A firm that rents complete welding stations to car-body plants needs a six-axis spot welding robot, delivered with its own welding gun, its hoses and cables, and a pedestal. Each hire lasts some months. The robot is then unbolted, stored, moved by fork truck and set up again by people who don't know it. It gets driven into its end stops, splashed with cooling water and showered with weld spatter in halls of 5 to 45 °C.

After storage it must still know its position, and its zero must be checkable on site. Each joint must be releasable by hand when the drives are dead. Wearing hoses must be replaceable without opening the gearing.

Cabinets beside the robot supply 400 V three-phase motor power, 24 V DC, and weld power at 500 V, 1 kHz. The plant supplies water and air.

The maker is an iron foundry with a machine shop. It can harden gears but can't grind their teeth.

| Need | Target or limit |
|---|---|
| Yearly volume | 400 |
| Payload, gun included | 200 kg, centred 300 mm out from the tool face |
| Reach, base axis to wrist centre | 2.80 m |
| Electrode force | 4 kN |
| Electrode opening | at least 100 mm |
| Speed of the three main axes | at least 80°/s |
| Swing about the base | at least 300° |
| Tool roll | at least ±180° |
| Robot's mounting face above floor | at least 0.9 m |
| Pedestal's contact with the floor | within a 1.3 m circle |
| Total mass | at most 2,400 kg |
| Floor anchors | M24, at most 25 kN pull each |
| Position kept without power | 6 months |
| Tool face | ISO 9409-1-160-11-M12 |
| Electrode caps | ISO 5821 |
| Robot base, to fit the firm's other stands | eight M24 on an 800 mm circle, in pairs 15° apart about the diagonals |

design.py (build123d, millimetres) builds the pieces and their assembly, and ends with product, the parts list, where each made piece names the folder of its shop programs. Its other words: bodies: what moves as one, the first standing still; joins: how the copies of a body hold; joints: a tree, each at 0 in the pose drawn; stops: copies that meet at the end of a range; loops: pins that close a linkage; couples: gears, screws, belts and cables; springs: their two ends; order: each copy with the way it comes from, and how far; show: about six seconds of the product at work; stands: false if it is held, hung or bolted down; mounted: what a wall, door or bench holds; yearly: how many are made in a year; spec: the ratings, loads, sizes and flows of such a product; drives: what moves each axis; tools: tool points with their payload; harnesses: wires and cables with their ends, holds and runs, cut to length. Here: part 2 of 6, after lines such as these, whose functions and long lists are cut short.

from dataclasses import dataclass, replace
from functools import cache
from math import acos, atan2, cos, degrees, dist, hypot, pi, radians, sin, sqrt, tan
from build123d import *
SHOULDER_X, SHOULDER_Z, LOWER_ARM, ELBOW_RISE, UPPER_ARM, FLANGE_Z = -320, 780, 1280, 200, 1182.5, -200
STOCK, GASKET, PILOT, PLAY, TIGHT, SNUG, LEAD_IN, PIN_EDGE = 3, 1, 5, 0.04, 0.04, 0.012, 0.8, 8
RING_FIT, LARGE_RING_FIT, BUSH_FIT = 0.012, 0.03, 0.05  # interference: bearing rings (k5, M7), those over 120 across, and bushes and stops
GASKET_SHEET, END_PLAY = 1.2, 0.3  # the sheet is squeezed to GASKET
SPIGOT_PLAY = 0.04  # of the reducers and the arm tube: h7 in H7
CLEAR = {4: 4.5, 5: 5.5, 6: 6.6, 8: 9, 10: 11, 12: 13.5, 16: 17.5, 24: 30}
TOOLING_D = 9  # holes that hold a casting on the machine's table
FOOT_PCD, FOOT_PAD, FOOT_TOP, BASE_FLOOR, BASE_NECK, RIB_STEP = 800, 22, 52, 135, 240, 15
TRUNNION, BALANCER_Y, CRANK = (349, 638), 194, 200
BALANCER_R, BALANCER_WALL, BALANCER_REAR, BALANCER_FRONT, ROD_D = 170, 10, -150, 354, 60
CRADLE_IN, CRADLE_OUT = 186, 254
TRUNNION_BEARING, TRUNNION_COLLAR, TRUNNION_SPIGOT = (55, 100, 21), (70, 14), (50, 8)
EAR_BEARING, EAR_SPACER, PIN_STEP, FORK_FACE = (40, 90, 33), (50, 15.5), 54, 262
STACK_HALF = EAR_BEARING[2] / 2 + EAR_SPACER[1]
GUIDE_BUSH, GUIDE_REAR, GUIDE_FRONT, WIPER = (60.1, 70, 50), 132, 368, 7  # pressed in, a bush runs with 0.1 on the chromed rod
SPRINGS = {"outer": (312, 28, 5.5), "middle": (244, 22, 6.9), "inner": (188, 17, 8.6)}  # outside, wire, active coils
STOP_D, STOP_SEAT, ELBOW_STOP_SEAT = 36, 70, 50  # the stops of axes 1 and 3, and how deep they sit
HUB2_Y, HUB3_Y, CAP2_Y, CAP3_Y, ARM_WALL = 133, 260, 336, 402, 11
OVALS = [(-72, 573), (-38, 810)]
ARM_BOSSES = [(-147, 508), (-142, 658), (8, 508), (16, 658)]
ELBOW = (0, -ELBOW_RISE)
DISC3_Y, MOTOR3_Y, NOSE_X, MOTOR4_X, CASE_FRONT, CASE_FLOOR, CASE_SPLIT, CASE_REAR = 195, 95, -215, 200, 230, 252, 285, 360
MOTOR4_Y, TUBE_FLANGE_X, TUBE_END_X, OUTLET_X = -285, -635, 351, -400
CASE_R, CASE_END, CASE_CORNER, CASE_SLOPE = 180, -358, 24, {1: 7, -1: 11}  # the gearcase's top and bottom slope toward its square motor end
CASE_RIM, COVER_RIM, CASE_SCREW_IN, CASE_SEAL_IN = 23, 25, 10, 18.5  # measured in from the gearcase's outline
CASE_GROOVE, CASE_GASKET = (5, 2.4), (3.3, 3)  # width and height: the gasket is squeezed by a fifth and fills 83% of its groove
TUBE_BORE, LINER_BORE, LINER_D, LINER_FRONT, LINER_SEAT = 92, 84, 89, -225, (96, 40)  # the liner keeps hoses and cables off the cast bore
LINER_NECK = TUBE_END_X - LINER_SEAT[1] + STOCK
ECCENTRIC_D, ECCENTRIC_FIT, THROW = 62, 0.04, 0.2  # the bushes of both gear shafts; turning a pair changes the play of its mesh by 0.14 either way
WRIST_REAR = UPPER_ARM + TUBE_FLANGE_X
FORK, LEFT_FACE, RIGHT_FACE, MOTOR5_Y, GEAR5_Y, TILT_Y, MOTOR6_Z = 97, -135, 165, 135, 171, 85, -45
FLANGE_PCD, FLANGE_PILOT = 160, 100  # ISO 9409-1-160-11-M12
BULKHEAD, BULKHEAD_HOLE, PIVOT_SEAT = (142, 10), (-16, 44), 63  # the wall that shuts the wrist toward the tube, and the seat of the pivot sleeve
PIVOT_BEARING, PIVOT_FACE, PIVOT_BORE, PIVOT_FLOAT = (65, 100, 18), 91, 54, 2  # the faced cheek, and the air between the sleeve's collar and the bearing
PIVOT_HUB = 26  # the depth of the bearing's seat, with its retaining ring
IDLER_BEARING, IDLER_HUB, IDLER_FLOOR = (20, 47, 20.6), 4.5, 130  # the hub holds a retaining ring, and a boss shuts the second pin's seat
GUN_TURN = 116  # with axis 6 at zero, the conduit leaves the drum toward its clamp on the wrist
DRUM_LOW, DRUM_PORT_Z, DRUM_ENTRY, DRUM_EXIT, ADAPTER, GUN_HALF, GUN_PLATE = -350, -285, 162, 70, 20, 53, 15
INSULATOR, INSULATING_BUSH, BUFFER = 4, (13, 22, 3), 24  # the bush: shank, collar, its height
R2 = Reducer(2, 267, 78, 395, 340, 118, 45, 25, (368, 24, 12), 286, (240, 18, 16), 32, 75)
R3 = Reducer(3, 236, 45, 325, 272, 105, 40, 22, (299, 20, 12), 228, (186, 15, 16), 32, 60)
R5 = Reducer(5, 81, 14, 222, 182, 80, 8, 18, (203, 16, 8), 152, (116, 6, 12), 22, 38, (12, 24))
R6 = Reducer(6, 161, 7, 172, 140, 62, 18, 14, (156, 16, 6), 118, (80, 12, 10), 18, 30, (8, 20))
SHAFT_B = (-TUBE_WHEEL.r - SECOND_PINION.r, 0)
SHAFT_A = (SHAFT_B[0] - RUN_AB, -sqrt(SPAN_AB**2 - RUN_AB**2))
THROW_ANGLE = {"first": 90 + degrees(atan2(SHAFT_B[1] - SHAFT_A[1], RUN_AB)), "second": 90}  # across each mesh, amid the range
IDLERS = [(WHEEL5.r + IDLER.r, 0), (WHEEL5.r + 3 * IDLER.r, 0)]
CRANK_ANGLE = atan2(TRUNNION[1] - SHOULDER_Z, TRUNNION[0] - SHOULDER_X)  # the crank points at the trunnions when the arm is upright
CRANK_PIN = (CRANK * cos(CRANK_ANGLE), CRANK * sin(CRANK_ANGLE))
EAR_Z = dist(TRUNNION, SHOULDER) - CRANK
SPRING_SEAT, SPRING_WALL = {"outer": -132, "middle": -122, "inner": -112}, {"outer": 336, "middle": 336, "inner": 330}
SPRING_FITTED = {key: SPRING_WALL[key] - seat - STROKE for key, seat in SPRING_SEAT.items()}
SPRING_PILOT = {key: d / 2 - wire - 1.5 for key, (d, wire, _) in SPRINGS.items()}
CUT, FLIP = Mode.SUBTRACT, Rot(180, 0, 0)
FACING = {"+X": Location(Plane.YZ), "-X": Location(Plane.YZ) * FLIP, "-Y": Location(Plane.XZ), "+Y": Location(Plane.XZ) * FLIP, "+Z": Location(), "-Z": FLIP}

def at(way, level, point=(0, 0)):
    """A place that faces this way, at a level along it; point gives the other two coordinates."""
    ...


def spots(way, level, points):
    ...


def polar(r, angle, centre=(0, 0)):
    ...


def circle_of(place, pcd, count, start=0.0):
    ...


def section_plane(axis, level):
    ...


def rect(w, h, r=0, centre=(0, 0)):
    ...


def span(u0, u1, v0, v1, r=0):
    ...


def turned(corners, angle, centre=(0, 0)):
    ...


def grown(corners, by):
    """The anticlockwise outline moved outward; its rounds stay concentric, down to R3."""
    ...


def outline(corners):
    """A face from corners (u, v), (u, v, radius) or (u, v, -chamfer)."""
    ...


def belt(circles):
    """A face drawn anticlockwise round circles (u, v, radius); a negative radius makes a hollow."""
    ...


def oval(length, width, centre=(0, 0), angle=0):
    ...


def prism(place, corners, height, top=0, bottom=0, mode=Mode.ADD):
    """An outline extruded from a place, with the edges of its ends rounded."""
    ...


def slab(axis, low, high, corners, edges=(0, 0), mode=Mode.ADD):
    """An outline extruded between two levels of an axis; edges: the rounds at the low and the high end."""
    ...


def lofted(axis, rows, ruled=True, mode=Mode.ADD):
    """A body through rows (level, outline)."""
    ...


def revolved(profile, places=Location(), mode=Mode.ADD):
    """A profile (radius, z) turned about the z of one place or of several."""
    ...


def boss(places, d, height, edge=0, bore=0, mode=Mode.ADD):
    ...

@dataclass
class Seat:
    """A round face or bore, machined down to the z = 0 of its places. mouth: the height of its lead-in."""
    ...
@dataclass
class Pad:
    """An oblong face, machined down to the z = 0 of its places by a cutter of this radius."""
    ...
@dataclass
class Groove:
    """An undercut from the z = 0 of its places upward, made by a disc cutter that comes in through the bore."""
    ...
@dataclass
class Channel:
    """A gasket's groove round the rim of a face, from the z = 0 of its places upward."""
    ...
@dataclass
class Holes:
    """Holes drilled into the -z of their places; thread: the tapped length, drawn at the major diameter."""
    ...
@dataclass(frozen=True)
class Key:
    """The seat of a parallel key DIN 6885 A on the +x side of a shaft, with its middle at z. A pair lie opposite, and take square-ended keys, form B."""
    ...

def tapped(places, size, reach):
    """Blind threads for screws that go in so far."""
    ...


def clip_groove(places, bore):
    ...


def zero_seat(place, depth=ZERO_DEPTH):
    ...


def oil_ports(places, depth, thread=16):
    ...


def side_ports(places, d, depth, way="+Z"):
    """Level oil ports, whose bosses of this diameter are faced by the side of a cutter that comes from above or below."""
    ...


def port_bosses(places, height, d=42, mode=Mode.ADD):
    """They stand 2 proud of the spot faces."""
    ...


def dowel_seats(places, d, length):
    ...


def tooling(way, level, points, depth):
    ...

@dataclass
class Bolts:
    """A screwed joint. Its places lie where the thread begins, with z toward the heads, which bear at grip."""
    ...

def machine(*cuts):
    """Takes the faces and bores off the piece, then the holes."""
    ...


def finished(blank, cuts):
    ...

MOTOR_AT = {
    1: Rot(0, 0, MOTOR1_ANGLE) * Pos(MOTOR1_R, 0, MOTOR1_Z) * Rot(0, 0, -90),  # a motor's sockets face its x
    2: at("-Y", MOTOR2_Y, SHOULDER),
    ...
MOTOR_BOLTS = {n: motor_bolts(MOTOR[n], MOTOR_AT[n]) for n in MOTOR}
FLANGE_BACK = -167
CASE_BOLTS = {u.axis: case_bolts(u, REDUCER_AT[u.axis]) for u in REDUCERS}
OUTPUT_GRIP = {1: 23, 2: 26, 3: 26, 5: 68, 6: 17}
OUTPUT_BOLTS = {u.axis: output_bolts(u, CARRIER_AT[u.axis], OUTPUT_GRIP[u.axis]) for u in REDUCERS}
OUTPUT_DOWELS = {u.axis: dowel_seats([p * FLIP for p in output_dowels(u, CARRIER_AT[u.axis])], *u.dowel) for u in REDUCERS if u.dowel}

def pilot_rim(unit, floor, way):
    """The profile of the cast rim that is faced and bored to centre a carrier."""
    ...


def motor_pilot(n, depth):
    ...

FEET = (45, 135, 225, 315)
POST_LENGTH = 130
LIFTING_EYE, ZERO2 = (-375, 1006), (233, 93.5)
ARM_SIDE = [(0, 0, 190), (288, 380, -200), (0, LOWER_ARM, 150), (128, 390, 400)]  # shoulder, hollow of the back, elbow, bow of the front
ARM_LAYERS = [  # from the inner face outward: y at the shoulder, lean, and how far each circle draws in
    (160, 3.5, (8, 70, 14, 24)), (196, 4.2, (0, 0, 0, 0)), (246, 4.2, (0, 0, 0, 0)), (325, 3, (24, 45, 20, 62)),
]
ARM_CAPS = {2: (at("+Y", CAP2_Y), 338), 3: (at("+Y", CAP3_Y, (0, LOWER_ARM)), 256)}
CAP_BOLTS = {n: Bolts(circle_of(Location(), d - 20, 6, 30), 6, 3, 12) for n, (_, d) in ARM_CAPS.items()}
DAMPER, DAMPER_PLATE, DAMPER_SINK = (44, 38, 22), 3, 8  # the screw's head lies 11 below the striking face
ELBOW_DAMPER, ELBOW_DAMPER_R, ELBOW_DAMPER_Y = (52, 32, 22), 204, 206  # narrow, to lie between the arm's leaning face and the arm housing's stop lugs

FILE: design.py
ELBOW_STOP_R, SHOULDER_BLOCK, ELBOW_BLOCK, ZERO3 = 194, (82, 105), (247, 275), (206, 261)  # the dampers' seats lie DAMPER_SINK behind the blocks' angles


def damper_seats(centre, angles, r, y):
    return [Pos(0, 0, centre) * Rot(0, 90 - a, 0) * at(way, side * DAMPER_SINK, (y, r)) * Rot(0, 0, 90) for a, way, side in zip(angles, ("+X", "-X"), (-1, 1))]


def stop_block(centre, angles, near, far):
    sides = [(near, DAMPER_SINK, 6), (far, DAMPER_SINK, 6)], [(far, -DAMPER_SINK, 6), (near, -DAMPER_SINK, 6)]
    return [corner for side, a in zip(sides, angles) for corner in turned(side, a, (0, centre))]


SHOULDER_SEATS, ELBOW_SEATS = damper_seats(0, SHOULDER_BLOCK, 250, 88), damper_seats(LOWER_ARM, ELBOW_BLOCK, ELBOW_DAMPER_R, ELBOW_DAMPER_Y)
DAMPER_BOLTS = Bolts(SHOULDER_SEATS + ELBOW_SEATS, 8, DAMPER_PLATE, 16)
CRANK_BOLTS = Bolts(spots("+Y", FORK_FACE, [polar(37, degrees(CRANK_ANGLE) + a, CRANK_PIN) for a in (-45, 45)]), 8, 3, 16)
STEP_SEAT = Holes([at("+Y", FORK_FACE, CRANK_PIN)], PIN_STEP, FORK_FACE - BALANCER_Y - STACK_HALF)
ARM_CLAMPS = [at("+Y", y, p) * Rot(0, 0, -90 + a) for y, p, a in ((352, (-92, 400), 0), (384, (-36, 930), 6))]
ARM_COVER_AT, ARM_COVER = Pos(-224, 284, 800) * Rot(0, 8, 0) * FACING["-X"], 50
ARM_COVER_BOLT = Bolts([Location()], 8, 4, 16)
ARM_TOOLING = [tooling("-Y", 170, ARM_BOSSES, 100), tooling("+Y", 370, ARM_BOSSES, 101)]
ARM_CUTS = [
    Seat([at("-Y", HUB2_Y - PILOT)], R2.output + 36, STOCK + 1), Seat([at("-Y", HUB2_Y)], R2.output, PILOT, PILOT),
    Seat([at("-Y", HUB3_Y - PILOT, (0, LOWER_ARM))], R3.output + 36, STOCK + 1), Seat([at("-Y", HUB3_Y, (0, LOWER_ARM))], R3.output, PILOT, PILOT),
    *[Seat([place], d + 10, STOCK + 1) for place, d in ARM_CAPS.values()],
    Seat([at("+Y", HUB2_Y + OUTPUT_GRIP[2])], 266, STOCK + 1),
    Seat([at("+Y", HUB3_Y + OUTPUT_GRIP[3], (0, LOWER_ARM))], 213, STOCK + 1),
    # the fork: its inner cheek is back-faced for the bearing's spacer, and the outer one takes the step of the crank pin
    Seat([at("-Y", BALANCER_Y - STACK_HALF + 7, CRANK_PIN)], 38, 36), Groove([at("-Y", BALANCER_Y - STACK_HALF + 5, CRANK_PIN)], 38, PIN_STEP, 5),
    Seat([at("+Y", FORK_FACE, CRANK_PIN)], 60, 50), Seat(CRANK_BOLTS.places, 32, STOCK + 1), CRANK_BOLTS.tapped,
    Holes([at("+Y", FORK_FACE, CRANK_PIN)], EAR_BEARING[0], 130, reamed=True), STEP_SEAT,
    zero_seat(at("-Y", 66, polar(*ZERO2))), zero_seat(at("-Y", 190, polar(*ZERO3, (0, LOWER_ARM)))),
    OUTPUT_BOLTS[2].clear, OUTPUT_BOLTS[3].clear, *[CAP_BOLTS[n].seen(place).tapped for n, (place, _) in ARM_CAPS.items()],
    DAMPER_BOLTS.tapped, tapped(ARM_CLAMPS, 12, 14), Holes([ARM_COVER_AT], 8, 24, 20), *ARM_TOOLING,
]


def arm_body(wall, edge):
    sections = []
    for (y, lean, draws), inward in zip(ARM_LAYERS, (1, 0.4, -0.4, -1)):
        less = [d + wall * (0.6 if d else 1) for d in draws]
        face = belt([(x, z / cos(radians(lean)), r - d) for (x, z, r), d in zip(ARM_SIDE, less)])
        sections.append(Pos(0, y + inward * wall, 0) * Rot(-lean, 0, 0) * section_plane("Y", 0) * face)
    with BuildPart() as body:
        loft(sections, ruled=True)
        creases = [e for e in body.edges() if any(all(abs(Plane(s).to_local_coords(e @ t).Z) < 0.01 for t in (0, 1)) for s in sections)]
        fillet(creases, edge)
    return body.part


def lower_arm_casting():
    elbow = at("+Y", 0, (0, LOWER_ARM))
    with BuildPart() as arm:
        add(arm_body(0, 14))
        # the rib along the parting line
        lean = ARM_LAYERS[1][1]
        prism(Pos(0, 240, 0) * Rot(-lean, 0, 0) * section_plane("Y", 0), belt([(x, z / cos(radians(lean)), r + 2.5) for x, z, r in ARM_SIDE]), 10)
        # shoulder hub, stop blocks, bosses and the rims of both caps
        revolved([(0, HUB2_Y - STOCK), *pilot_rim(R2, HUB2_Y, -1), (172, HUB2_Y - STOCK, 4), (174, 150, 20), (184, 190), (0, 190)], at("+Y", 0))
        slab("Y", 66, 190, stop_block(0, SHOULDER_BLOCK, 222, 282), (5, 0))
        lofted("Y", [(140, [(-66, 226, 8), (26, 226, 8), (32, 280, 8), (-76, 272, 8)]), (186, [(-190, 150, 8), (30, 180, 8), (12, 350, 8), (-130, 305, 80)])])
        slab("Y", 190, 240, stop_block(LOWER_ARM, ELBOW_BLOCK, 180, 236), (5, 0))
        for x, z in ARM_BOSSES:
            boss(at("-Y", 168 + z * tan(radians(3.5)), (x, z)), 32, 20, 6)
        boss([p * Pos(0, 0, -14) for p in ARM_CLAMPS], 50, 14, 4)
        # the seat of the cover on the front, and a half-round boss on the back under the elbow
        prism(ARM_COVER_AT * Pos(0, 0, -14), rect(ARM_COVER + 4, ARM_COVER + 4, 8), 14, top=1.5)
        boss(at("-Y", 318, (122, 1104)), 44, 50, 6)
        for place, d in ARM_CAPS.values():
            boss(place * Pos(0, 0, -24), d, 24 + STOCK)
        # the core runs from hub to hub and leaves a floor in each
        with BuildPart(mode=CUT):
            add(arm_body(ARM_WALL, 8))
            boss(at("+Y", 100), 330, HUB2_Y + OUTPUT_GRIP[2] + STOCK - 100, mode=CUT)
            boss(elbow * Pos(0, 0, 200), 380, HUB3_Y + OUTPUT_GRIP[3] + STOCK - 200, 12, mode=CUT)
            boss([p * Pos(0, 0, -30) for p in ARM_CLAMPS], 36, 30, mode=CUT)
            slab("Y", 140, 272, turned(span(139, 260, -165, 150, 10), degrees(CRANK_ANGLE)), mode=CUT)
            boss(at("+Y", HUB2_Y + OUTPUT_GRIP[2] + STOCK), 276, 200)
            boss(at("+Y", 274), 300, 80)
            boss(elbow * Pos(0, 0, 320), 216, 100)
        revolved([(0, 180), (176, 180), (172, HUB3_Y - STOCK, 8), *pilot_rim(R3, HUB3_Y, -1)[::-1], (0, HUB3_Y - STOCK)], elbow, CUT)
        lofted("Y", [(96, span(-40, 6, 238, 264, 8)), (148, span(-46, 10, 238, 264, 8)), (200, [(-140, 184, 8), (14, 200, 8), (0, 314, 8), (-104, 286, 8)])], mode=CUT)
        for place, d in ((at("+Y", HUB2_Y + OUTPUT_GRIP[2]), 208), (elbow * Pos(0, 0, HUB3_Y + OUTPUT_GRIP[3]), 154)):
            boss(place * Pos(0, 0, STOCK) * FLIP, d, 13, 6, mode=CUT)
        for centre in OVALS:
            slab("Y", 170, 240, oval(98, 62, centre, 84), mode=CUT)
        # fork for the balancer's ear
        low, high = BALANCER_Y - STACK_HALF - 2, BALANCER_Y + STACK_HALF + STOCK
        slab("Y", 134, FORK_FACE + STOCK, belt([(*CRANK_PIN, 50), (*polar(166, 10), 16), (*polar(166, -34), 16)]), (5, 5))
        slab("Y", low, high, turned([(152, -190), (280, -190), (280, 150), (176, 150), (152, 40, 60)], degrees(CRANK_ANGLE)), mode=CUT)
        boss(at("+Y", low, CRANK_PIN), 112, high - low, mode=CUT)
        boss(at("+Y", low, CRANK_PIN), EAR_SPACER[0], 2 + STOCK)
    return arm.part


def make_lower_arm():
    return finished(lower_arm_casting(), ARM_CUTS)


# ---------------------------------------------------------------- arm housing, gearcase cover and tube


def case_flank(y, side, by):
    """The point at y that lies so far inside the gearcase's top (1) or bottom (-1)."""
    slope = radians(CASE_SLOPE[side])
    return (y, side * (CASE_R - by + y * sin(slope)) / cos(slope))


def pear(by=0):
    """The outline of the axis 4 gearcase, drawn in by so much."""
    r = CASE_CORNER - by if by < CASE_RIM else 10
    return belt([(0, 0, CASE_R - by), *[(*case_flank(CASE_END + by + r, side, by + r), r) for side in (1, -1)]])


CASE_SCREWS = [
    *[case_flank(y, side, CASE_SCREW_IN) for y in (-95, -190, -300) for side in (-1, 1)], *[(CASE_END + CASE_SCREW_IN, z) for z in (-35, 70)],
    *[polar(CASE_R - CASE_SCREW_IN, side * a) for a in (20, 54, 88) for side in (-1, 1)],
]
BUSH_CENTRES = [polar(-THROW, angle, shaft) for angle, shaft in zip(THROW_ANGLE.values(), (SHAFT_A, SHAFT_B))]
# The cover bears metal to metal, so END_PLAY holds; 14 screws of 18 kN give 38 kN of friction against 7.6 from the meshes
COVER4_BOLTS = Bolts(spots("+X", CASE_SPLIT, CASE_SCREWS), 8, 22, 40)
GUIDE_BOLTS = Bolts(circle_of(at("+X", CASE_REAR), 190, 3, 60), 8, 8, 20)
COVER4_PLUGS = spots("+X", CASE_REAR - 2, [(-286, 72), polar(138, -76)])
HOUSING_PLUG = at("-Y", 104, polar(122, 270, ELBOW))
HOUSING_CLAMPS = {
    "top": at("+Z", 156, (-70, 0)) * Rot(0, 0, -90),
    "side": at("-Y", -146, (-100, 20)) * Rot(0, 0, -90),
    "below": at("-Z", -152, (256, -200)),
    "dress": at("+Z", 142, (-172, 0)) * Rot(0, 0, -90),
}
POSTS = [at("-Y", -140, (-172, 0)) * Rot(0, 0, -120), Pos(262, -20, -188) * Rot(0, -25, 0) * FLIP * Rot(0, 0, 10)]
FLOOR_HOLES = Holes(spots("-X", CASE_FRONT, [(-295, 92), (-180, 100), (-165, -104)]), 10, 25, 17)  # tapped, and plugged after machining
HOUSING_TOOLING_X = [FLOOR_HOLES, COVER4_BOLTS.through(slice(4), 62)]
ELBOW_STOPS = spots("+Y", 186, [polar(ELBOW_STOP_R, a, ELBOW) for a in (165, 107)])  # they meet the dampers just past each end of the range
HOUSING_TOOLING_Y = Holes([ELBOW_STOPS[0], at("+Y", 176, polar(186, 16, ELBOW))], TOOLING_D, 66)
EQUIPMENT_BOSSES = spots("-Y", -146, [(20, 56), (130, 56)])
EQUIPMENT_LUGS = [[(s * x, z - ELBOW_RISE) for x, z in ((56, -124), (104, -98))] for s in (-1, 1)]
PEG_AT, PEG_D, PEG_LENGTH = at("-Y", 104, EQUIPMENT_LUGS[0][0]), 20, 232  # the cables' spare length hangs on it in a coil
COIL_START, COIL_TURNS, COIL_PITCH, COIL_R = 206, 5, 32, 66
CASE_DOWELS = dowel_seats(spots("+X", CASE_SPLIT, [(CASE_END + CASE_SCREW_IN, 0), (CASE_R - CASE_SCREW_IN, 0)]), 8, 24)
HOUSING_CUTS = [
    Pad([at("+X", CASE_SPLIT, (-94, 0))], 580, 390),
    Seat([at("+X", CASE_FLOOR - 38)], 180 - LARGE_RING_FIT, 38, 38),
    Seat(spots("+X", CASE_FLOOR - 15, BUSH_CENTRES), ECCENTRIC_D, 15, 15),
    Seat(spots("+X", CASE_FLOOR - 17, [SHAFT_A, SHAFT_B]), 43, 2),
    Seat([at("-X", NOSE_X)], 280, STOCK + 1),
    Seat([at("-X", NOSE_X + 60)], 210 - LARGE_RING_FIT, 60, 60),
    Pad([MOTOR_AT[4]], 140, 140), motor_pilot(4, 10),
    Seat([at("+Y", DISC3_Y, ELBOW)], 344, STOCK + 1),
    Seat([at("+Y", DISC3_Y - R3.spigot - 1, ELBOW)], R3.body, R3.spigot + 1, R3.spigot + 1),
    Pad([MOTOR_AT[3]], 230, 184, r=31.5), motor_pilot(3, 22),
    CASE_BOLTS[3].tapped, MOTOR_BOLTS[3].tapped, MOTOR_BOLTS[4].tapped,
    replace(COVER4_BOLTS.tapped, places=COVER4_BOLTS.places[4:]), *oil_ports([HOUSING_PLUG], 42),
    tapped([HOUSING_CLAMPS[k] for k in ("top", "side", "below")], 8, 10), tapped([HOUSING_CLAMPS["dress"]], 12, 14), Holes(POSTS, 12.5, 3.5), tapped(POSTS, 12, 17),
    *HOUSING_TOOLING_X, HOUSING_TOOLING_Y, CASE_DOWELS, Holes(ELBOW_STOPS, STOP_D, ELBOW_STOP_SEAT + 1, reamed=True),
    tapped(EQUIPMENT_BOSSES + spots("-Y", 104, sum(EQUIPMENT_LUGS, [])), 8, 8), zero_seat(at("-Y", 164, polar(*ZERO3, ELBOW)), 22), zero_seat(at("-Z", -130, (NOSE_X + 12, 0))),
]


def arm_housing_casting():
    axis3, axis4 = at("+Y", 0, ELBOW), at("+X", 0)
    trunk = [(-138, -103, 45), (138, -103, 45), (138, 148, 105), (-138, 148, 85)]
    with BuildPart() as housing:
        # trunk, nose and gearcase
        slab("X", -135, CASE_FRONT + 5, trunk, (24, 0))
        revolved([(0, NOSE_X - STOCK), (128, NOSE_X - STOCK), (134, -140, 10), (126, -118, 8), (0, -118)], axis4)
        slab("X", CASE_FRONT, CASE_SPLIT + STOCK, pear(), (5, 0))
        prism(MOTOR_AT[4] * Pos(0, 0, -40), rect(134, 134, 16), 40 + STOCK)
        boss(spots("-X", CASE_FRONT + 5, [SHAFT_A, SHAFT_B]), 82, 13, 5)
        slab("X", 90, 108, Face(outline([(-70, 140), (-6, 140), (-22, 188, 14), (-54, 188, 14)]).outer_wire(), [Pos(-38, 168) * Wire.make_circle(10)]))  # lifting eye
        # disc of axis 3 with its web and stop lugs
        revolved([(0, 108), (138, 108, 14), (152, 140, 12), (168, 146, 8), (168, DISC3_Y + STOCK), (0, DISC3_Y + STOCK)], axis3)
        lofted("Z", [(-150, span(-150, 150, 122, 186, 16)), (-40, span(-128, 190, 100, 176, 16)), (50, span(-100, 200, 96, 134, 16))])
        prism(MOTOR_AT[3] * Pos(0, 0, -20), rect(182, 182, 16), 20 + STOCK)
        port_bosses([HOUSING_PLUG], 30)
        for lug in EQUIPMENT_LUGS:
            slab("Y", 104, 150, belt([(*hole, 13) for hole in lug]), (3, 0))
        boss(HOUSING_TOOLING_Y.places[1] * Pos(0, 0, -32), 50, 32, 5)
        slab("Y", 132, 186, oval(132, 60, polar(ELBOW_STOP_R - 36, 165, ELBOW), 165), (5, 5))
        boss(ELBOW_STOPS[1] * Pos(0, 0, -60), 62, 60, 5)
        slab("Y", 164, 184, oval(76, 28, polar(ZERO3[0] - 24, ZERO3[1], ELBOW), ZERO3[1]), (3, 3))
        boss([p * Pos(0, 0, -20) for p in [*HOUSING_CLAMPS.values(), *POSTS]], 34, 20, 3)
        boss([p * Pos(0, 0, -26) for p in EQUIPMENT_BOSSES], 26, 26, 3)
        # cores
        with BuildPart(mode=CUT):
            slab("X", -112, 204, grown(trunk, -11), (14, 14))
            lofted("Z", [(-90, span(-112, 156, 90, 166, 12)), (-40, span(-112, 176, 90, 163, 12)), (40, span(-90, 186, 90, 126, 12))])
            boss(axis3 * Pos(0, 0, 80), 300, 130, mode=CUT)
            boss(axis3 * Pos(0, 0, 150), 330, 60, mode=CUT)
            boss(ELBOW_STOPS[1] * FLIP, 60, 72, 8, mode=CUT)
            boss([HOUSING_CLAMPS[k] * Pos(0, 0, -28) for k in ("top", "side")], 26, 28, mode=CUT)
            revolved([(0, -230), (102, -230), (102, NOSE_X + 57), (96, NOSE_X + 57), (88, -100), (82, -100), (82, CASE_FLOOR - 35), (87, CASE_FLOOR - 35), (87, 260), (0, 260)], axis4)
            slab("X", CASE_FLOOR, CASE_SPLIT + 10, pear(CASE_RIM), (4, 0))
            revolved([(0, -60), (22, -60), (22, -31), (40, -31, 6), (44, 10), (0, 10)], MOTOR_AT[4])
        revolved([(0, 85), (62, 85), (62, 115), (88, 115, 6), (92, 134, 6), (130, 134, 8), (133, 150), (133, 210), (0, 210)], axis3, CUT)
    return housing.part


def make_arm_housing():
    return finished(arm_housing_casting(), HOUSING_CUTS)


COVER4_BEARING_X, BRACKET_HOLES = 324, spots("+X", CASE_REAR, [polar(130, a) for a in (105, 118)])
COVER4_CUTS = [
    Pad([at("-X", CASE_SPLIT, (-94, 0))], 580, 390, r=31.5), Channel([at("-X", CASE_SPLIT + CASE_GROOVE[1])], Rot(180, 0, 0) * pear(CASE_SEAL_IN), *CASE_GROOVE),
    Seat(spots("-X", COVER4_BEARING_X + 15 + END_PLAY, BUSH_CENTRES), ECCENTRIC_D, 15 + END_PLAY, 15 + END_PLAY),
    # the dowel by the gear shafts locates the cover, and the far one clocks it in a slot
    replace(CASE_DOWELS, places=[CASE_DOWELS.places[0] * FLIP]), Pad([CASE_DOWELS.places[1] * at("-Z", CASE_DOWELS.depth)], CASE_DOWELS.d + 2, CASE_DOWELS.d, CASE_DOWELS.depth, 3.99),
    Seat(spots("-X", COVER4_BEARING_X + 17, [SHAFT_A, SHAFT_B]), 43, 2),
    Seat([at("-X", 349)], 130, 13, 13),
    COVER4_BOLTS.scallops(section_plane("X", CASE_SPLIT) * pear(), 56), COVER4_BOLTS.clear, GUIDE_BOLTS.tapped, *oil_ports(COVER4_PLUGS, 40, 36), tapped(BRACKET_HOLES, 6, 8),
]


def gearcase_cover_casting():
    with BuildPart() as cover:
        lofted("X", [(CASE_SPLIT - STOCK, pear()), (342, pear(3)), (CASE_REAR, pear(19))])
        fillet([e for e in cover.edges() if e.bounding_box().min.X > 330 and e.bounding_box().size.X < 1], 3)
        port_bosses(COVER4_PLUGS, 30)
        with BuildPart(mode=CUT):
            lofted("X", [(275, pear(COVER_RIM)), (338, pear(COVER_RIM + 1)), (350, pear(34))])
            boss(spots("-X", 355, [SHAFT_A, SHAFT_B]), 80, 355 - COVER4_BEARING_X, 3, mode=CUT)
            boss(at("-X", 355), 212, 19, 4, mode=CUT)
            boss([p * FLIP for p in COVER4_PLUGS], 40, 20, 3, mode=CUT)
            boss([p * FLIP for p in BRACKET_HOLES], 22, 20, 3, mode=CUT)
        boss(at("+X", 330), 116, 40, mode=CUT)
    return cover.part


def make_gearcase_cover():
    return finished(gearcase_cover_casting(), COVER4_CUTS)


WRIST_BOLTS = Bolts(spots("+X", 0, [polar(103, a + b) for a in FEET for b in (-15, 0, 15)]), 12, 22, 45)
WRIST_DOWEL = (0, 103)

TUBE_SHANK = [  # the turned part, from the collar to the rear end: seal land, two bearing seats, wheel seat, thread, seal land
    (118, -220), (90, -220), (90, -200, -1), (70 + LARGE_RING_FIT / 2, -200, 2.4), (70 + LARGE_RING_FIT / 2, -153, -1), (66, -153), (66, 204), (60 + RING_FIT / 2, 210),
    (60 + RING_FIT / 2, 288, -1), (57.5, 288), (57.5, 324, -1.5), (55, 324), (55, TUBE_END_X, -1.5),
]
TUBE_FACE = [(118, TUBE_FLANGE_X), (75 - SPIGOT_PLAY / 2, TUBE_FLANGE_X), (75 - SPIGOT_PLAY / 2, TUBE_FLANGE_X - 5, -LEAD_IN)]
TUBE_TURNED = [(66, TUBE_FLANGE_X - 5), *TUBE_FACE[::-1], *TUBE_SHANK, (TUBE_BORE / 2, TUBE_END_X)]
TUBE_THREAD = (115, 2, 324, 291)  # it ends under the wheel, so that the nut can preload both bearings
TUBE_CLAMP = at("-Y", -122, (-556, 0))
INNER_CLAMP = at("-Y", 66, (OUTLET_X + 30, 0))  # opposite the outlet, it keeps the harness clear of the dress pack's bend
TUBE_KEY = Key(120, 20, 12, 60, 7.5, 273, pair=True)  # they lie between the rear bearing and the locknut
LINER_BED = Seat([at("+X", LINER_NECK)], *LINER_SEAT)
TUBE_CUTS = [
    TUBE_KEY.seat(at("+X", 0)),
    WRIST_BOLTS.seen(Pos(TUBE_FLANGE_X, 0, 0)).clear, tapped([TUBE_CLAMP], 12, 14), tapped([INNER_CLAMP], 8, 10),
    Holes([at("-X", TUBE_FLANGE_X, WRIST_DOWEL)], 10, 13, reamed=True), zero_seat(at("-Z", -118, (-231, 0))),
    Holes([at("+X", TUBE_END_X)], LINER_BED.d - 0.5, LINER_BED.height),
]


def tube_body(stock):
    """The arm tube, with so much left on its turned faces."""
    shank = [(118, -217), (93, -217), (93, -197), (73, -197), (73, -150), (69, -146), (69, 208), (63, 216), (63, TUBE_END_X + stock)] if stock else TUBE_SHANK
    face = [(118, TUBE_FLANGE_X - 3), (78, TUBE_FLANGE_X - 3), (78, TUBE_FLANGE_X - 5 - stock)] if stock else TUBE_FACE
    neck = [(118, TUBE_FLANGE_X + 22, 3), (86, TUBE_FLANGE_X + 22, 6), (86, -520, 20), (95, -500, 20), (102, -262, 20), (118, -244, 6)]
    bore = [(TUBE_BORE / 2, shank[-1][1]), (TUBE_BORE / 2, 190), (54, 170), (54, -140, 20), (50, -170, 20), (50, -208, 20), (89, -268, 20), (83, -492, 20), (72, -520, 20), (66, -620), (66, face[-1][1])]
    with BuildPart() as tube:
        revolved([(0, face[-1][1]), *face[::-1], *neck, *shank, (0, shank[-1][1])], at("+X", 0))
        slab("Y", -106, -60, oval(190, 112, (OUTLET_X, 0)), (6, 0))
        boss(TUBE_CLAMP * Pos(0, 0, -46), 36, 46, 4)
        revolved([(0, bore[0][1]), *bore, (0, bore[-1][1])], at("+X", 0), CUT)
        slab("Y", -110, -40, oval(164, 86, (OUTLET_X, 0)), mode=CUT)
        boss(INNER_CLAMP * Pos(0, 0, -24), 20, 24, 2)
    return tube.part


def make_arm_tube():
    return finished(tube_body(0), [*TUBE_CUTS, LINER_BED])


# ---------------------------------------------------------------- wrist


def left_leg(by=0):
    return belt([(0, 0, 112 - by), (395, 0, 112 - by)])


def right_leg(by=0):
    return belt([(0, 0, 145 - by), (395, 0, 104 - by)])


LEFT_BOLTS = Bolts(spots("-Y", LEFT_FACE, [(x, s * z) for x, z in ((-30, 97.5), (150, 102), (310, 102), (467, 72)) for s in (-1, 1)]), 8, 12, 25)
RIGHT_SCREWS = [(-134, 0), *[(x, s * z) for x, z in ((-86, 103), (30, 131), (165, 117), (300, 103), (430, 86)) for s in (-1, 1)], (488, 0)]
RIGHT_BOLTS = Bolts(spots("+Y", RIGHT_FACE, RIGHT_SCREWS), 8, 12, 25)
WRIST_CLAMP = at("-Y", -112, (215, 0))
WRIST_TOOLING_Y = [MOTOR_BOLTS[5].through(slice(4), 30), RIGHT_BOLTS.through(slice(5), 75)]
WRIST_TOOLING_X = Holes(spots("-X", 244, [polar(50, a) for a in FEET]), 10, 20, 17)  # tapped, and plugged after machining
BULKHEAD_AT, PIVOT_FLOOR = at("+X", WRIST_REAR - 5 - BULKHEAD[1]), FORK + 7
PIVOT_CLIP = at("-Y", -PIVOT_FLOOR - PIVOT_BEARING[2])
WRIST_CUTS = [
    Pad([at("+Y", RIGHT_FACE, (177, 0))], 680, 320),
    Seat([at("+Y", RIGHT_FACE - R5.spigot - R5.rim)], R5.flange + 3, R5.spigot + R5.rim),
    Seat([at("+Y", FORK - 1)], R5.body, 43, 43),
    Holes(spots("+Y", RIGHT_FACE, IDLERS), 18, 23, reamed=True),
    Pad([at("-Y", LEFT_FACE, (197, 0))], 660, 260),
    Seat([at("-Y", -PIVOT_FLOOR)], PIVOT_BEARING[1] - RING_FIT, PIVOT_HUB, PIVOT_HUB), clip_groove([PIVOT_CLIP], PIVOT_BEARING[1]),
    Pad([MOTOR_AT[5]], 128, 128), motor_pilot(5, 10),
    Seat([at("+X", WRIST_REAR)], 250, STOCK + 1),
    Seat([at("+X", WRIST_REAR - 6)], 150, 6, 6), Seat([BULKHEAD_AT], *BULKHEAD), zero_seat(at("+Z", 145, (0, 118))),
    Holes([at("+X", WRIST_REAR, WRIST_DOWEL)], 10, 12, reamed=True),
    WRIST_BOLTS.seen(Pos(WRIST_REAR, 0, 0)).tapped, CASE_BOLTS[5].tapped, LEFT_BOLTS.tapped,
    replace(RIGHT_BOLTS.tapped, places=RIGHT_BOLTS.places[5:]), WRIST_TOOLING_X, *WRIST_TOOLING_Y, Holes([WRIST_CLAMP], 8, 22, 19),
    tapped([Rot(a, 0, 0) * at("-Y", -119, (WRIST_REAR - 12, 0)) for a in (-20, 20, 160, 200)], 6, 8),
]


def wrist_housing_casting():
    with BuildPart() as wrist:
        # the body swells from the round flange to the root of the fork
        rows = [(232, -128, 158, 116, 34), (330, -128, 158, 120, 40), (420, -127, 154, 120, 58), (480, -122, 134, 119, 96), (520, -117, 117, 117, 115)]
        lofted("X", [(x, span(y0, y1, -z, z, r)) for x, y0, y1, z, r in rows], ruled=False)
        boss(at("+X", 512), 238, WRIST_REAR + STOCK - 512)
        slab("Z", -130, 130, span(100, 244, -FORK, FORK, 22), mode=CUT)
        slab("Y", LEFT_FACE - STOCK, -FORK, left_leg(), (0, 10))
        slab("Y", FORK, RIGHT_FACE + STOCK, right_leg(), (14, 0))
        slab("X", -146, -136, span(FORK + 6, RIGHT_FACE - 2, -32, 32, 4))  # the pad that it stands on in the machine
        prism(Pos(200, 128, 116) * Rot(0, 6, 0), rect(48, 36, 6), 14, top=2)
        boss(Rot(0, 20, 0) * at("-X", -104, (-120, 0)), 24, 22, 3)
        # room for motor 5 and the cables, open to the left
        with BuildPart(mode=CUT):
            slab("Y", -150, -112, left_leg(20), (0, 5))
            boss(at("-Y", -PIVOT_FLOOR), 128, PIVOT_HUB, 3, mode=CUT)
            slab("Y", -150, MOTOR5_Y + 3, [(258, -90, 20), (478, -90, 62), (478, 90, 62), (258, 90, 20)], (0, 6))
            lofted("X", [(x, span(y0, y1, -z, z, r)) for x, y0, y1, z, r in ((257, -108, 132, 105, 16), (330, -108, 132, 108, 22), (420, -108, 132, 108, 44), (480, -104, 120, 106, 86), (502, -102, 108, 103, 98))])
            prism(MOTOR_AT[5] * Pos(0, 0, -10), rect(126, 126, 10), 10 + STOCK, mode=CUT)
            boss(at("-Y", IDLER_FLOOR + 12, IDLERS[1]), 28, 12, 4, mode=CUT)
            revolved([(0, 440), (88, 440), (88, 500, 16), (66, 516, 8), (66, 560), (0, 560)], at("+X", 0))
            boss(MOTOR_AT[5] * Pos(0, 0, 10), 60, -60)
            boss(at("-Y", -90), 88, 40)
        boss(at("+Y", 90), R5.body - 2 * STOCK, 90, mode=CUT)
        boss(at("+Y", RIGHT_FACE - R5.spigot - R5.rim + STOCK), R5.flange - STOCK, 40, mode=CUT)
        # the gear leg is cored out round the idlers' bosses
        with BuildPart(mode=CUT):
            slab("Y", 110, 180, [(126, -92, 14), (244, -84, 14), (244, 84, 14), (126, 92, 14)], (6, 0))
            slab("Y", 154, 180, belt([(180, 0, 86), (395, 0, 83)]), (4, 0))
            slab("Y", 100, 190, span(100, 156, -22, 22, 20), mode=CUT)
            boss(at("+Y", 150, IDLERS[1]), 44, 40, mode=CUT)
    return wrist.part


def make_wrist_housing():
    return finished(wrist_housing_casting(), WRIST_CUTS)


CONDUIT_CLAMP = at("-Y", -172, (88, 24)) * Rot(0, 0, 204)
LEFT_COVER_CUTS = [Pad([at("+Y", LEFT_FACE - GASKET, (197, 0))], 660, 260, r=31.5), LEFT_BOLTS.scallops(section_plane("Y", LEFT_FACE) * left_leg(), 30), LEFT_BOLTS.clear, Holes([CONDUIT_CLAMP], 12, 26, 22), Holes(spots("-Y", -174, [(39, -40), (39, 40)]), 7, 2)]
RIGHT_PLUGS = spots("+Y", 213, [(208, -62), (345, 48)])  # their bosses give 16 of thread
RIGHT_COVER_CUTS = [Pad([at("-Y", RIGHT_FACE + GASKET, (177, 0))], 680, 320, r=31.5), RIGHT_BOLTS.scallops(section_plane("Y", RIGHT_FACE) * right_leg(), 35), RIGHT_BOLTS.clear, *oil_ports(RIGHT_PLUGS, 26, 22), Holes(spots("+Y", 210, [(x + s * 20, z) for x, z in IDLERS for s in (-1, 1)]), 9, 4)]


def cable_cover_casting():
    with BuildPart() as cover:
        lofted("Y", [(LEFT_FACE - GASKET + STOCK, left_leg()), (-152, left_leg(1)), (-174, left_leg(24))])
        fillet([e for e in cover.edges() if e.bounding_box().max.Y < -150 and e.bounding_box().size.Y < 1], 12)
        lofted("Y", [(-172, [(50, -62, 6), (457, -62, 61), (457, 62, 61), (50, 62, 6)]), (-176, [(44, -66, 6), (461, -66, 65), (461, 66, 65), (44, 66, 6)])], mode=CUT)
        nose = [(-62, -62, 61), (30, -62, 6), (30, 62, 6), (-62, 62, 61)]
        lofted("Y", [(-172, nose), (-176, grown(nose, 4))], mode=CUT)
        boss(at("-Y", -171, (88, -34)), 22, 3, 1)
        with BuildPart(mode=CUT):
            lofted("Y", [(-128, left_leg(20)), (-156, left_leg(22)), (-167, left_leg(32))])
            revolved([(0, 0), (16, 0), (14, -16, 3), (0, -16)], CONDUIT_CLAMP, CUT)
    return cover.part


def make_cable_cover():
    return finished(cable_cover_casting(), LEFT_COVER_CUTS)


def gear_cover_casting():
    with BuildPart() as cover:
        lofted("Y", [(RIGHT_FACE + GASKET - STOCK, right_leg()), (186, right_leg(1)), (206, right_leg(20))])
        fillet([e for e in cover.edges() if e.bounding_box().min.Y > 184 and e.bounding_box().size.Y < 1], 14)
        revolved([(0, 200), (82, 200), (78, 210, 3), (0, 210)], at("+Y", 0))
        revolved([(0, 200), (42, 200), (38, 210, 3), (0, 210)], spots("+Y", 0, IDLERS))
        port_bosses(RIGHT_PLUGS, 13)
        lofted("Y", [(158, right_leg(21)), (192, right_leg(23)), (197, right_leg(28))], mode=CUT)
    return cover.part


def make_gear_cover():
    return finished(gear_cover_casting(), RIGHT_COVER_CUTS)


TILT_LOW = FLANGE_BACK + R6.height - R6.spigot
TILT_PLUG = at("-X", -90, (0, -80))
TILT_TOOLING_Z = Holes(spots("+Z", MOTOR6_Z - 6, [polar(76.5, a + b) for a in (0, 180) for b in (-22.5, 22.5)]), CLEAR[6], 78)
TILT_TOOLING_Y = tooling("+Y", 80, [polar(92, a) for a in (30, 150)], 30)
TILT_CUTS = [
    Seat([at("-Z", TILT_LOW)], 190, STOCK + 1),
    Seat([at("-Z", TILT_LOW + R6.spigot + 1)], R6.body, R6.spigot + 1, R6.spigot + 1),
    Pad([at("+Z", MOTOR6_Z)], 240, 110, r=31.5), motor_pilot(6, 26),
    Seat([at("+Y", TILT_Y + PILOT)], 216, STOCK + 1), Seat([at("+Y", TILT_Y)], R5.output, PILOT, PILOT),
    Seat([at("-Y", -PIVOT_FACE)], 80, STOCK + 1), Seat([at("-Y", -60)], PIVOT_SEAT, PIVOT_FACE - 60, PIVOT_FACE - 60), zero_seat(at("-X", -84, (72, 0))), zero_seat(at("+X", 87, (0, -96))),
    CASE_BOLTS[6].tapped, OUTPUT_BOLTS[5].tapped, OUTPUT_DOWELS[5], *side_ports([TILT_PLUG], 40, 30), MOTOR_BOLTS[6].tapped, TILT_TOOLING_Z, TILT_TOOLING_Y,
]


def tilting_body_casting():
    with BuildPart() as body:
        revolved([(0, TILT_LOW - STOCK), (87, TILT_LOW - STOCK), (87, MOTOR6_Z - 6, 5), (0, MOTOR6_Z - 6)])
        prism(at("+Z", MOTOR6_Z - 8), rect(108, 108, 12), 8 + STOCK)
        boss([p * Pos(0, 0, -16) for p in TILT_TOOLING_Y.places], 26, 16, 4)
        slab("Y", 57, TILT_Y + PILOT + STOCK, belt([(0, 0, 84), (-34, -84, 14), (34, -84, 14)]), (6, 2))
        slab("Y", -PIVOT_FACE - STOCK, -61, belt([(0, 0, 54), (-30, -84, 14), (30, -84, 14)]), (6, 6))
        port_bosses([TILT_PLUG], 14, 40)
        revolved([(0, -135), (67, -135), (67, -100), (64, -70, 10), (37, -70), (37, -35), (0, -35)], mode=CUT)
        boss(at("+Y", 50), 72, 50, mode=CUT)
        boss(at("-Y", -50), 57, 50, mode=CUT)
    return body.part


def make_tilting_body():
    return finished(tilting_body_casting(), TILT_CUTS)


# ---------------------------------------------------------------- balancer

LID = [(*polar(196, a + b), 24) for a in (30, 150, 270) for b in (-30, -10, 10, 30)]
LID_BOLTS = Bolts(spots("-Z", BALANCER_REAR, [polar(177, a + b) for a in (30, 150, 270) for b in (-20, 0, 20)]), 12, 12, 35)
LID_CAP_BOLTS = Bolts(circle_of(at("-Z", BALANCER_REAR - 12), 168, 4), 10, 6, 16)
SLEEVE_BOLTS = Bolts(circle_of(at("+Z", BALANCER_FRONT), 150, 6), 10, 14, 30)
TRUNNIONS = [at("-Y", 2 - CRADLE_IN), at("+Y", CRADLE_IN - 2)]
# Three screws clamp a trunnion's collar with 120 kN; it would lift at 1.6 kN m, three times what the springs give
TRUNNION_END = TRUNNION_COLLAR[1] + TRUNNION_BEARING[2] + 2
TRUNNION_BOLTS = Bolts(circle_of(at("+Z", -TRUNNION_SPIGOT[1]), 32, 3, 90), 10, TRUNNION_SPIGOT[1] + TRUNNION_END, 60)
BALANCER_CLAMP = at("+X", 226, (0, -126))
BALANCER_EYE = Holes([at("+Y", 9, (188, 130))], 20, 20)  # for a lifting shackle
BALANCER_TOOLING = [SLEEVE_BOLTS.through(slice(6), 36), tooling("+Z", -104, [polar(182, a) for a in (40, 160, 297)], 52)]
BALANCER_CUTS = [
    Seat([at("-Z", BALANCER_REAR)], 410, STOCK + 1),
    Seat([at("+Z", BALANCER_FRONT)], 200, STOCK + 1),
    Seat([at("+Z", BALANCER_FRONT - 32)], 110, 32, 32),
    Seat(TRUNNIONS, 104, STOCK + 1), Seat([p * Pos(0, 0, -TRUNNION_SPIGOT[1]) for p in TRUNNIONS], *TRUNNION_SPIGOT, TRUNNION_SPIGOT[1]),
    Holes([q for p in TRUNNIONS for q in TRUNNION_BOLTS.seen(p).places], 10, 23, 20),
    LID_BOLTS.tapped, tapped([BALANCER_CLAMP], 12, 14),
    BALANCER_EYE, *BALANCER_TOOLING,
]


def balancer_housing_casting():
    inside, (_, wall, step), (_, wide, narrow) = BALANCER_R - BALANCER_WALL, SPRING_WALL.values(), SPRING_PILOT.values()
    with BuildPart() as housing:
        revolved([(0, BALANCER_REAR), (BALANCER_R, BALANCER_REAR), (BALANCER_R, BALANCER_FRONT - 2, 26), (94, BALANCER_FRONT - 2), (92, BALANCER_FRONT + STOCK), (0, BALANCER_FRONT + STOCK)])
        slab("Z", BALANCER_REAR - STOCK, -104, grown(LID, 3), (0, 10))
        revolved([(0, -40), (62, -40), (47, STOCK, 2), (0, STOCK)], TRUNNIONS)
        slab("Y", -9, 9, [(160, 90), (208, 112, 16), (208, 148, 16), (160, 170)], (3, 3))
        boss(BALANCER_CLAMP * Pos(0, 0, -50), 36, 50, 3)
        revolved([(0, -160), (inside, -160), (inside, wall, 4), (wide, wall), (wide - 0.5, step), (narrow, step), (narrow - 0.5, step - 6), (52, step - 6), (52, 370), (0, 370)], mode=CUT)
    return housing.part


def make_balancer_housing():
    return finished(balancer_housing_casting(), BALANCER_CUTS)


def balancer_lid_blank():
    with BuildPart() as lid:
        slab("Z", BALANCER_REAR - LID_BOLTS.grip, BALANCER_REAR, LID)
        boss(at("-Z", BALANCER_REAR), 110, LID_BOLTS.grip, mode=CUT)
        machine(LID_BOLTS.clear)
    return lid.part


LID_CUTS = [Holes(LID_CAP_BOLTS.places, 10, 19, 16)]


def make_balancer_lid():
    return finished(balancer_lid_blank(), LID_CUTS)


def spring(key):
    """Tempered, shot-peened and preset. Right forward the three see 690, 710 and 735 MPa before the correction for curvature."""
    d, wire, _ = SPRINGS[key]
    with BuildPart() as coil:
        boss(Location(), d, SPRING_FITTED[key], bore=d - 2 * wire)
    return coil.part


def make_outer_spring():
    return spring("outer")


def make_middle_spring():
    return spring("middle")


def make_inner_spring():
    return spring("inner")


EAR_R, EAR_HALF, EAR_NECK = 54, 28, 112
EAR_SIDE, EAR_SEALS = EAR_BEARING[2] / 2, [(EAR_SPACER[0], d, 8) for d in (80, EAR_BEARING[1])]
EAR_NIPPLE = Rot(0, 26.5, 0) * at("+X", EAR_R + 0.5, (0, -18))  # on the flank; its drilling meets the groove of the bearing's outer ring
EAR_CUTS = [
    Seat([at("+Y", -EAR_SIDE)], EAR_BEARING[1] - RING_FIT, EAR_HALF + EAR_SIDE, EAR_HALF + EAR_SIDE), clip_groove([at("+Y", EAR_SIDE)], EAR_BEARING[1]),
    Seat([at("+Y", 2 - EAR_HALF)], EAR_SEALS[0][1], EAR_HALF - 2 - EAR_SIDE, EAR_HALF - 2 - EAR_SIDE), Holes([EAR_NIPPLE], 6, 16, 8),
    Seat([at("-Z", -EAR_NECK)], 84, STOCK + 1), Holes([at("-Z", -EAR_NECK)], 31, 4), tapped([at("-Z", -EAR_NECK)], 30, 38),
]


def link_ear_casting():
    with BuildPart() as ear:
        slab("Y", -EAR_HALF, EAR_HALF, belt([(0, 0, EAR_R), (-60, -68, -30), (-27, -EAR_NECK, STOCK), (27, -EAR_NECK, STOCK), (60, -68, -30)]), (2, 2))
        boss(at("+Y", -30), EAR_SEALS[0][1] - 2 * STOCK, 60, mode=CUT)
    return ear.part


def make_link_ear():
    return finished(link_ear_casting(), EAR_CUTS)


# ---------------------------------------------------------------- turned pieces: profiles (radius, z), anticlockwise from the inner end of the bottom face

C = -LEAD_IN
PISTON_Z, PISTON_FACE, ROD_END = -138, -100, EAR_Z - EAR_NECK
TAKE, RING = TIGHT / 2, RING_FIT / 2  # on the radius
BUSH_SEAT, BUSH_FLOORS = (GUIDE_BUSH[1] - BUSH_FIT) / 2, (GUIDE_REAR + GUIDE_BUSH[2], GUIDE_FRONT - WIPER - GUIDE_BUSH[2])
SEAL_LAND, IDLER_COLLAR = 130, GEAR5_Y - RIGHT_FACE
PIVOT_JOURNAL, PIVOT_END = PIVOT_BEARING[0] - 0.02, 126  # g6: reducer 5 alone locates the tilting body, and the bearing's inner ring floats
PROFILE = {
    "protection tube": [(59, 112, -2), (63 - PLAY, 112, C), (63 - PLAY, BASE_FLOOR), (SEAL_LAND / 2, BASE_FLOOR), (SEAL_LAND / 2, 388, -1.5), (59, 388, -2)],
    **{name: [(0, -seat), ((STOP_D + BUSH_FIT) / 2, -seat, -1.5), ((STOP_D + BUSH_FIT) / 2, out, -2), (0, out)] for name, seat, out in (("stop pin", STOP_SEAT, 134), ("elbow stop", ELBOW_STOP_SEAT, 34))},
    "trunnion": [
        (0, 0.5 - TRUNNION_SPIGOT[1]), (TRUNNION_SPIGOT[0] / 2 + RING, 0.5 - TRUNNION_SPIGOT[1], -0.5), (TRUNNION_SPIGOT[0] / 2 + RING, 0), (TRUNNION_COLLAR[0] / 2, 0),
        (TRUNNION_COLLAR[0] / 2, TRUNNION_COLLAR[1], -1), (TRUNNION_BEARING[0] / 2 + RING, TRUNNION_COLLAR[1]), (TRUNNION_BEARING[0] / 2 + RING, TRUNNION_END, -1), (0, TRUNNION_END),
    ],
    "eccentric bush": [(25.75, 0, -0.5), ((ECCENTRIC_D + ECCENTRIC_FIT) / 2, 0, C), ((ECCENTRIC_D + ECCENTRIC_FIT) / 2, 15), (25.75, 15, C)],
    "lid cap": [(64, 0), (97, 0), (97, 6, -1), (72, 6), (44, 22), (0, 22), (0, 17), (38, 17)],
    "piston": [
        (20.05, PISTON_Z, C), (36, PISTON_Z), (40, -146), (146, -146, -1), (146, SPRING_SEAT["outer"], -1),
        *[p for key, top in zip(SPRINGS, (SPRING_SEAT["middle"], SPRING_SEAT["inner"], PISTON_FACE)) for p in ((SPRING_PILOT[key], SPRING_SEAT[key]), (SPRING_PILOT[key], top, -1.5))],
        (20.05, PISTON_FACE, C),
    ],
    "piston rod": [(0, PISTON_Z - 33), (15, PISTON_Z - 33, -1.5), (15, PISTON_Z + 6), (20, PISTON_Z + 6, C), (20, PISTON_FACE), (ROD_D / 2 - PLAY, PISTON_FACE, -1), (ROD_D / 2 - PLAY, ROD_END, -2), (15, ROD_END), (15, ROD_END + 38, -1.5), (0, ROD_END + 38)],
    "guide sleeve": [
        (BUSH_SEAT, GUIDE_REAR, C), (42, GUIDE_REAR, -2), (42, 270), (55 - PLAY, 310), (55 - PLAY, BALANCER_FRONT), (88, BALANCER_FRONT), (88, GUIDE_FRONT, -1),
        (BUSH_SEAT, GUIDE_FRONT, C), (BUSH_SEAT, BUSH_FLOORS[1]), (32, BUSH_FLOORS[1]), (32, BUSH_FLOORS[0]), (BUSH_SEAT, BUSH_FLOORS[0]),
    ],
    "pivot sleeve": [
        (PIVOT_BORE / 2, 64, -1), (PIVOT_SEAT / 2 + TAKE, 64, C), (PIVOT_SEAT / 2 + TAKE, PIVOT_FACE), (37, PIVOT_FACE, -0.5), (37, PIVOT_FLOOR - PIVOT_FLOAT, -0.5),
        (PIVOT_JOURNAL / 2, PIVOT_FLOOR - PIVOT_FLOAT), (PIVOT_JOURNAL / 2, PIVOT_END, C), (PIVOT_BORE / 2, PIVOT_END, -2),
    ],
    "idler pin": [(0, -20), (9 + TAKE, -20, C), (9 + TAKE, 0), (13, 0), (13, IDLER_COLLAR), (IDLER_BEARING[0] / 2 + RING, IDLER_COLLAR), (IDLER_BEARING[0] / 2 + RING, 30, -0.5), (0, 30)],
    "crank pin": [
        (0, 134), (EAR_BEARING[0] / 2 + RING, 134, -1.5), (EAR_BEARING[0] / 2 + RING, BALANCER_Y + STACK_HALF),
        (PIN_STEP / 2 + RING, BALANCER_Y + STACK_HALF, C), (PIN_STEP / 2 + RING, FORK_FACE, -0.3), (0, FORK_FACE),
    ],
    "tube liner": [  # its head is pressed into the tube, and shut in by the cable guide
        (LINER_BORE / 2, LINER_FRONT, -1.5), (LINER_D / 2, LINER_FRONT), (LINER_D / 2, LINER_NECK), (LINER_SEAT[0] / 2 + TIGHT, LINER_NECK, C),
        (LINER_SEAT[0] / 2 + TIGHT, CASE_REAR - 2), (LINER_BORE / 2, CASE_REAR - 2, -3),
    ],
    "coil peg": [(0, -8), (4, -8, -0.8), (4, 0), (PEG_D / 2, 0), (PEG_D / 2, PEG_LENGTH, -2), (0, PEG_LENGTH)],
    "clamp post": [(0, -17), (6, -17, -1.2), (6, 0), (14, 0), (14, POST_LENGTH, -1), (0, POST_LENGTH)],
    "dress drum": [(94, DRUM_LOW), (120, DRUM_LOW, -2), (120, -232), (100, FLANGE_Z), (FLANGE_PILOT / 2 - PLAY / 2, FLANGE_Z), (FLANGE_PILOT / 2 - PLAY / 2, FLANGE_Z + 4, C), (40, FLANGE_Z + 4), (40, -220), (94, -220)],
}
PROFILE["tool flange"] = [
    (FLANGE_PILOT / 2, FLANGE_Z, C), (100, FLANGE_Z, -1), (100, -183), (86, FLANGE_BACK + PILOT - 1), (R6.output / 2, FLANGE_BACK + PILOT - 1, C),
    (R6.output / 2, FLANGE_BACK), (16, FLANGE_BACK), (16, FLANGE_BACK - OUTPUT_GRIP[6]), (FLANGE_PILOT / 2, FLANGE_BACK - OUTPUT_GRIP[6]),
]
TOOL_BOLTS = Bolts(circle_of(at("-Z", FLANGE_Z), FLANGE_PCD, 12, 180)[1:], 12, 20, 35)
TOOL_DOWEL = at("-Z", FLANGE_Z, (-FLANGE_PCD / 2, 0))
# The gun's screws lie beside its plates, where a driver reaches them; bushes, a ring and ceramic dowels keep the weld current out of the wrist
ADAPTER_BOLTS = Bolts(spots("-Z", DRUM_LOW, [polar(107, a + b) for a in (90, 270) for b in (-39, -13, 13, 39)]), 10, INSULATOR + ADAPTER + INSULATING_BUSH[2] + 2, 50)
ADAPTER_DOWELS = spots("-Z", DRUM_LOW, [polar(107, a) for a in (0, 180)])
DRUM_PORTS = [Rot(0, 0, a) * Pos(120, 0, DRUM_PORT_Z) * Rot(0, droop, 0) * at("+X", 14) for a, droop in ((DRUM_ENTRY, 5), (DRUM_EXIT, 15))]
BOND_BOLT = Bolts([Rot(0, 0, DRUM_EXIT - 50) * at("+X", 120, (0, DRUM_PORT_Z))], 6, 0.8, 16)  # it clamps a ring terminal on a spot that is left bare
TURNED_CUTS = {
    "lid cap": [LID_CAP_BOLTS.seen(at("-Z", BALANCER_REAR - 12).inverse()).clear],
    "guide sleeve": [SLEEVE_BOLTS.clear],
    "tool flange": [OUTPUT_BOLTS[6].clear, OUTPUT_DOWELS[6], tapped(TOOL_BOLTS.places, 12, 14.5), Holes([TOOL_DOWEL], 12, 14, reamed=True), zero_seat(Rot(0, 0, -GUN_TURN) * at("+X", 100, (0, -191)))],
    "eccentric bush": [Seat([at("+Z", 0, (THROW, 0))], 52 - RING_FIT, 15), Holes([at("+Z", 15, (-28.6, 0))], 2.5, 4)],  # the hole marks the thick side and takes a pin spanner
    "coil peg": [Holes(spots("+Y", PEG_D / 2, [(0, COIL_START + (0.5 - k) * COIL_PITCH) for k in range(COIL_TURNS + 2)]), 8, PEG_D + 2)],  # for the ties
    "clamp post": [tapped([at("+Z", POST_LENGTH)], 12, 14), Holes([at("+X", 14, (0, 80))], 8, 30)],  # the cross hole takes a tommy bar
    **{name: [tapped([at("+Z", PROFILE[name][-1][1])], 12, 18)] for name in ("stop pin", "elbow stop", "crank pin")},  # for a puller
    "trunnion": [TRUNNION_BOLTS.clear, tapped([at("+Z", TRUNNION_END)], 12, 18)],
    "dress drum": [TOOL_BOLTS.clear, Holes([TOOL_DOWEL * FLIP], 12.1, 21), ADAPTER_BOLTS.tapped, Holes(ADAPTER_DOWELS, 10, 14, reamed=True), Holes(DRUM_PORTS, 75, 62, 58), Holes(DRUM_PORTS, 76, 20), BOND_BOLT.tapped],
}


CORED = {name: 2 * (min(p[0] for p in PROFILE[name]) - STOCK) for name in ("piston", "guide sleeve", "dress drum")}


def rough_casting(name):
    """A turned piece with stock all over."""
    with BuildPart() as casting:
        revolved([(r, z, 1.5) for r, z, _ in grown([(*p[:2], 0) for p in PROFILE[name]], STOCK)])
    return casting.part
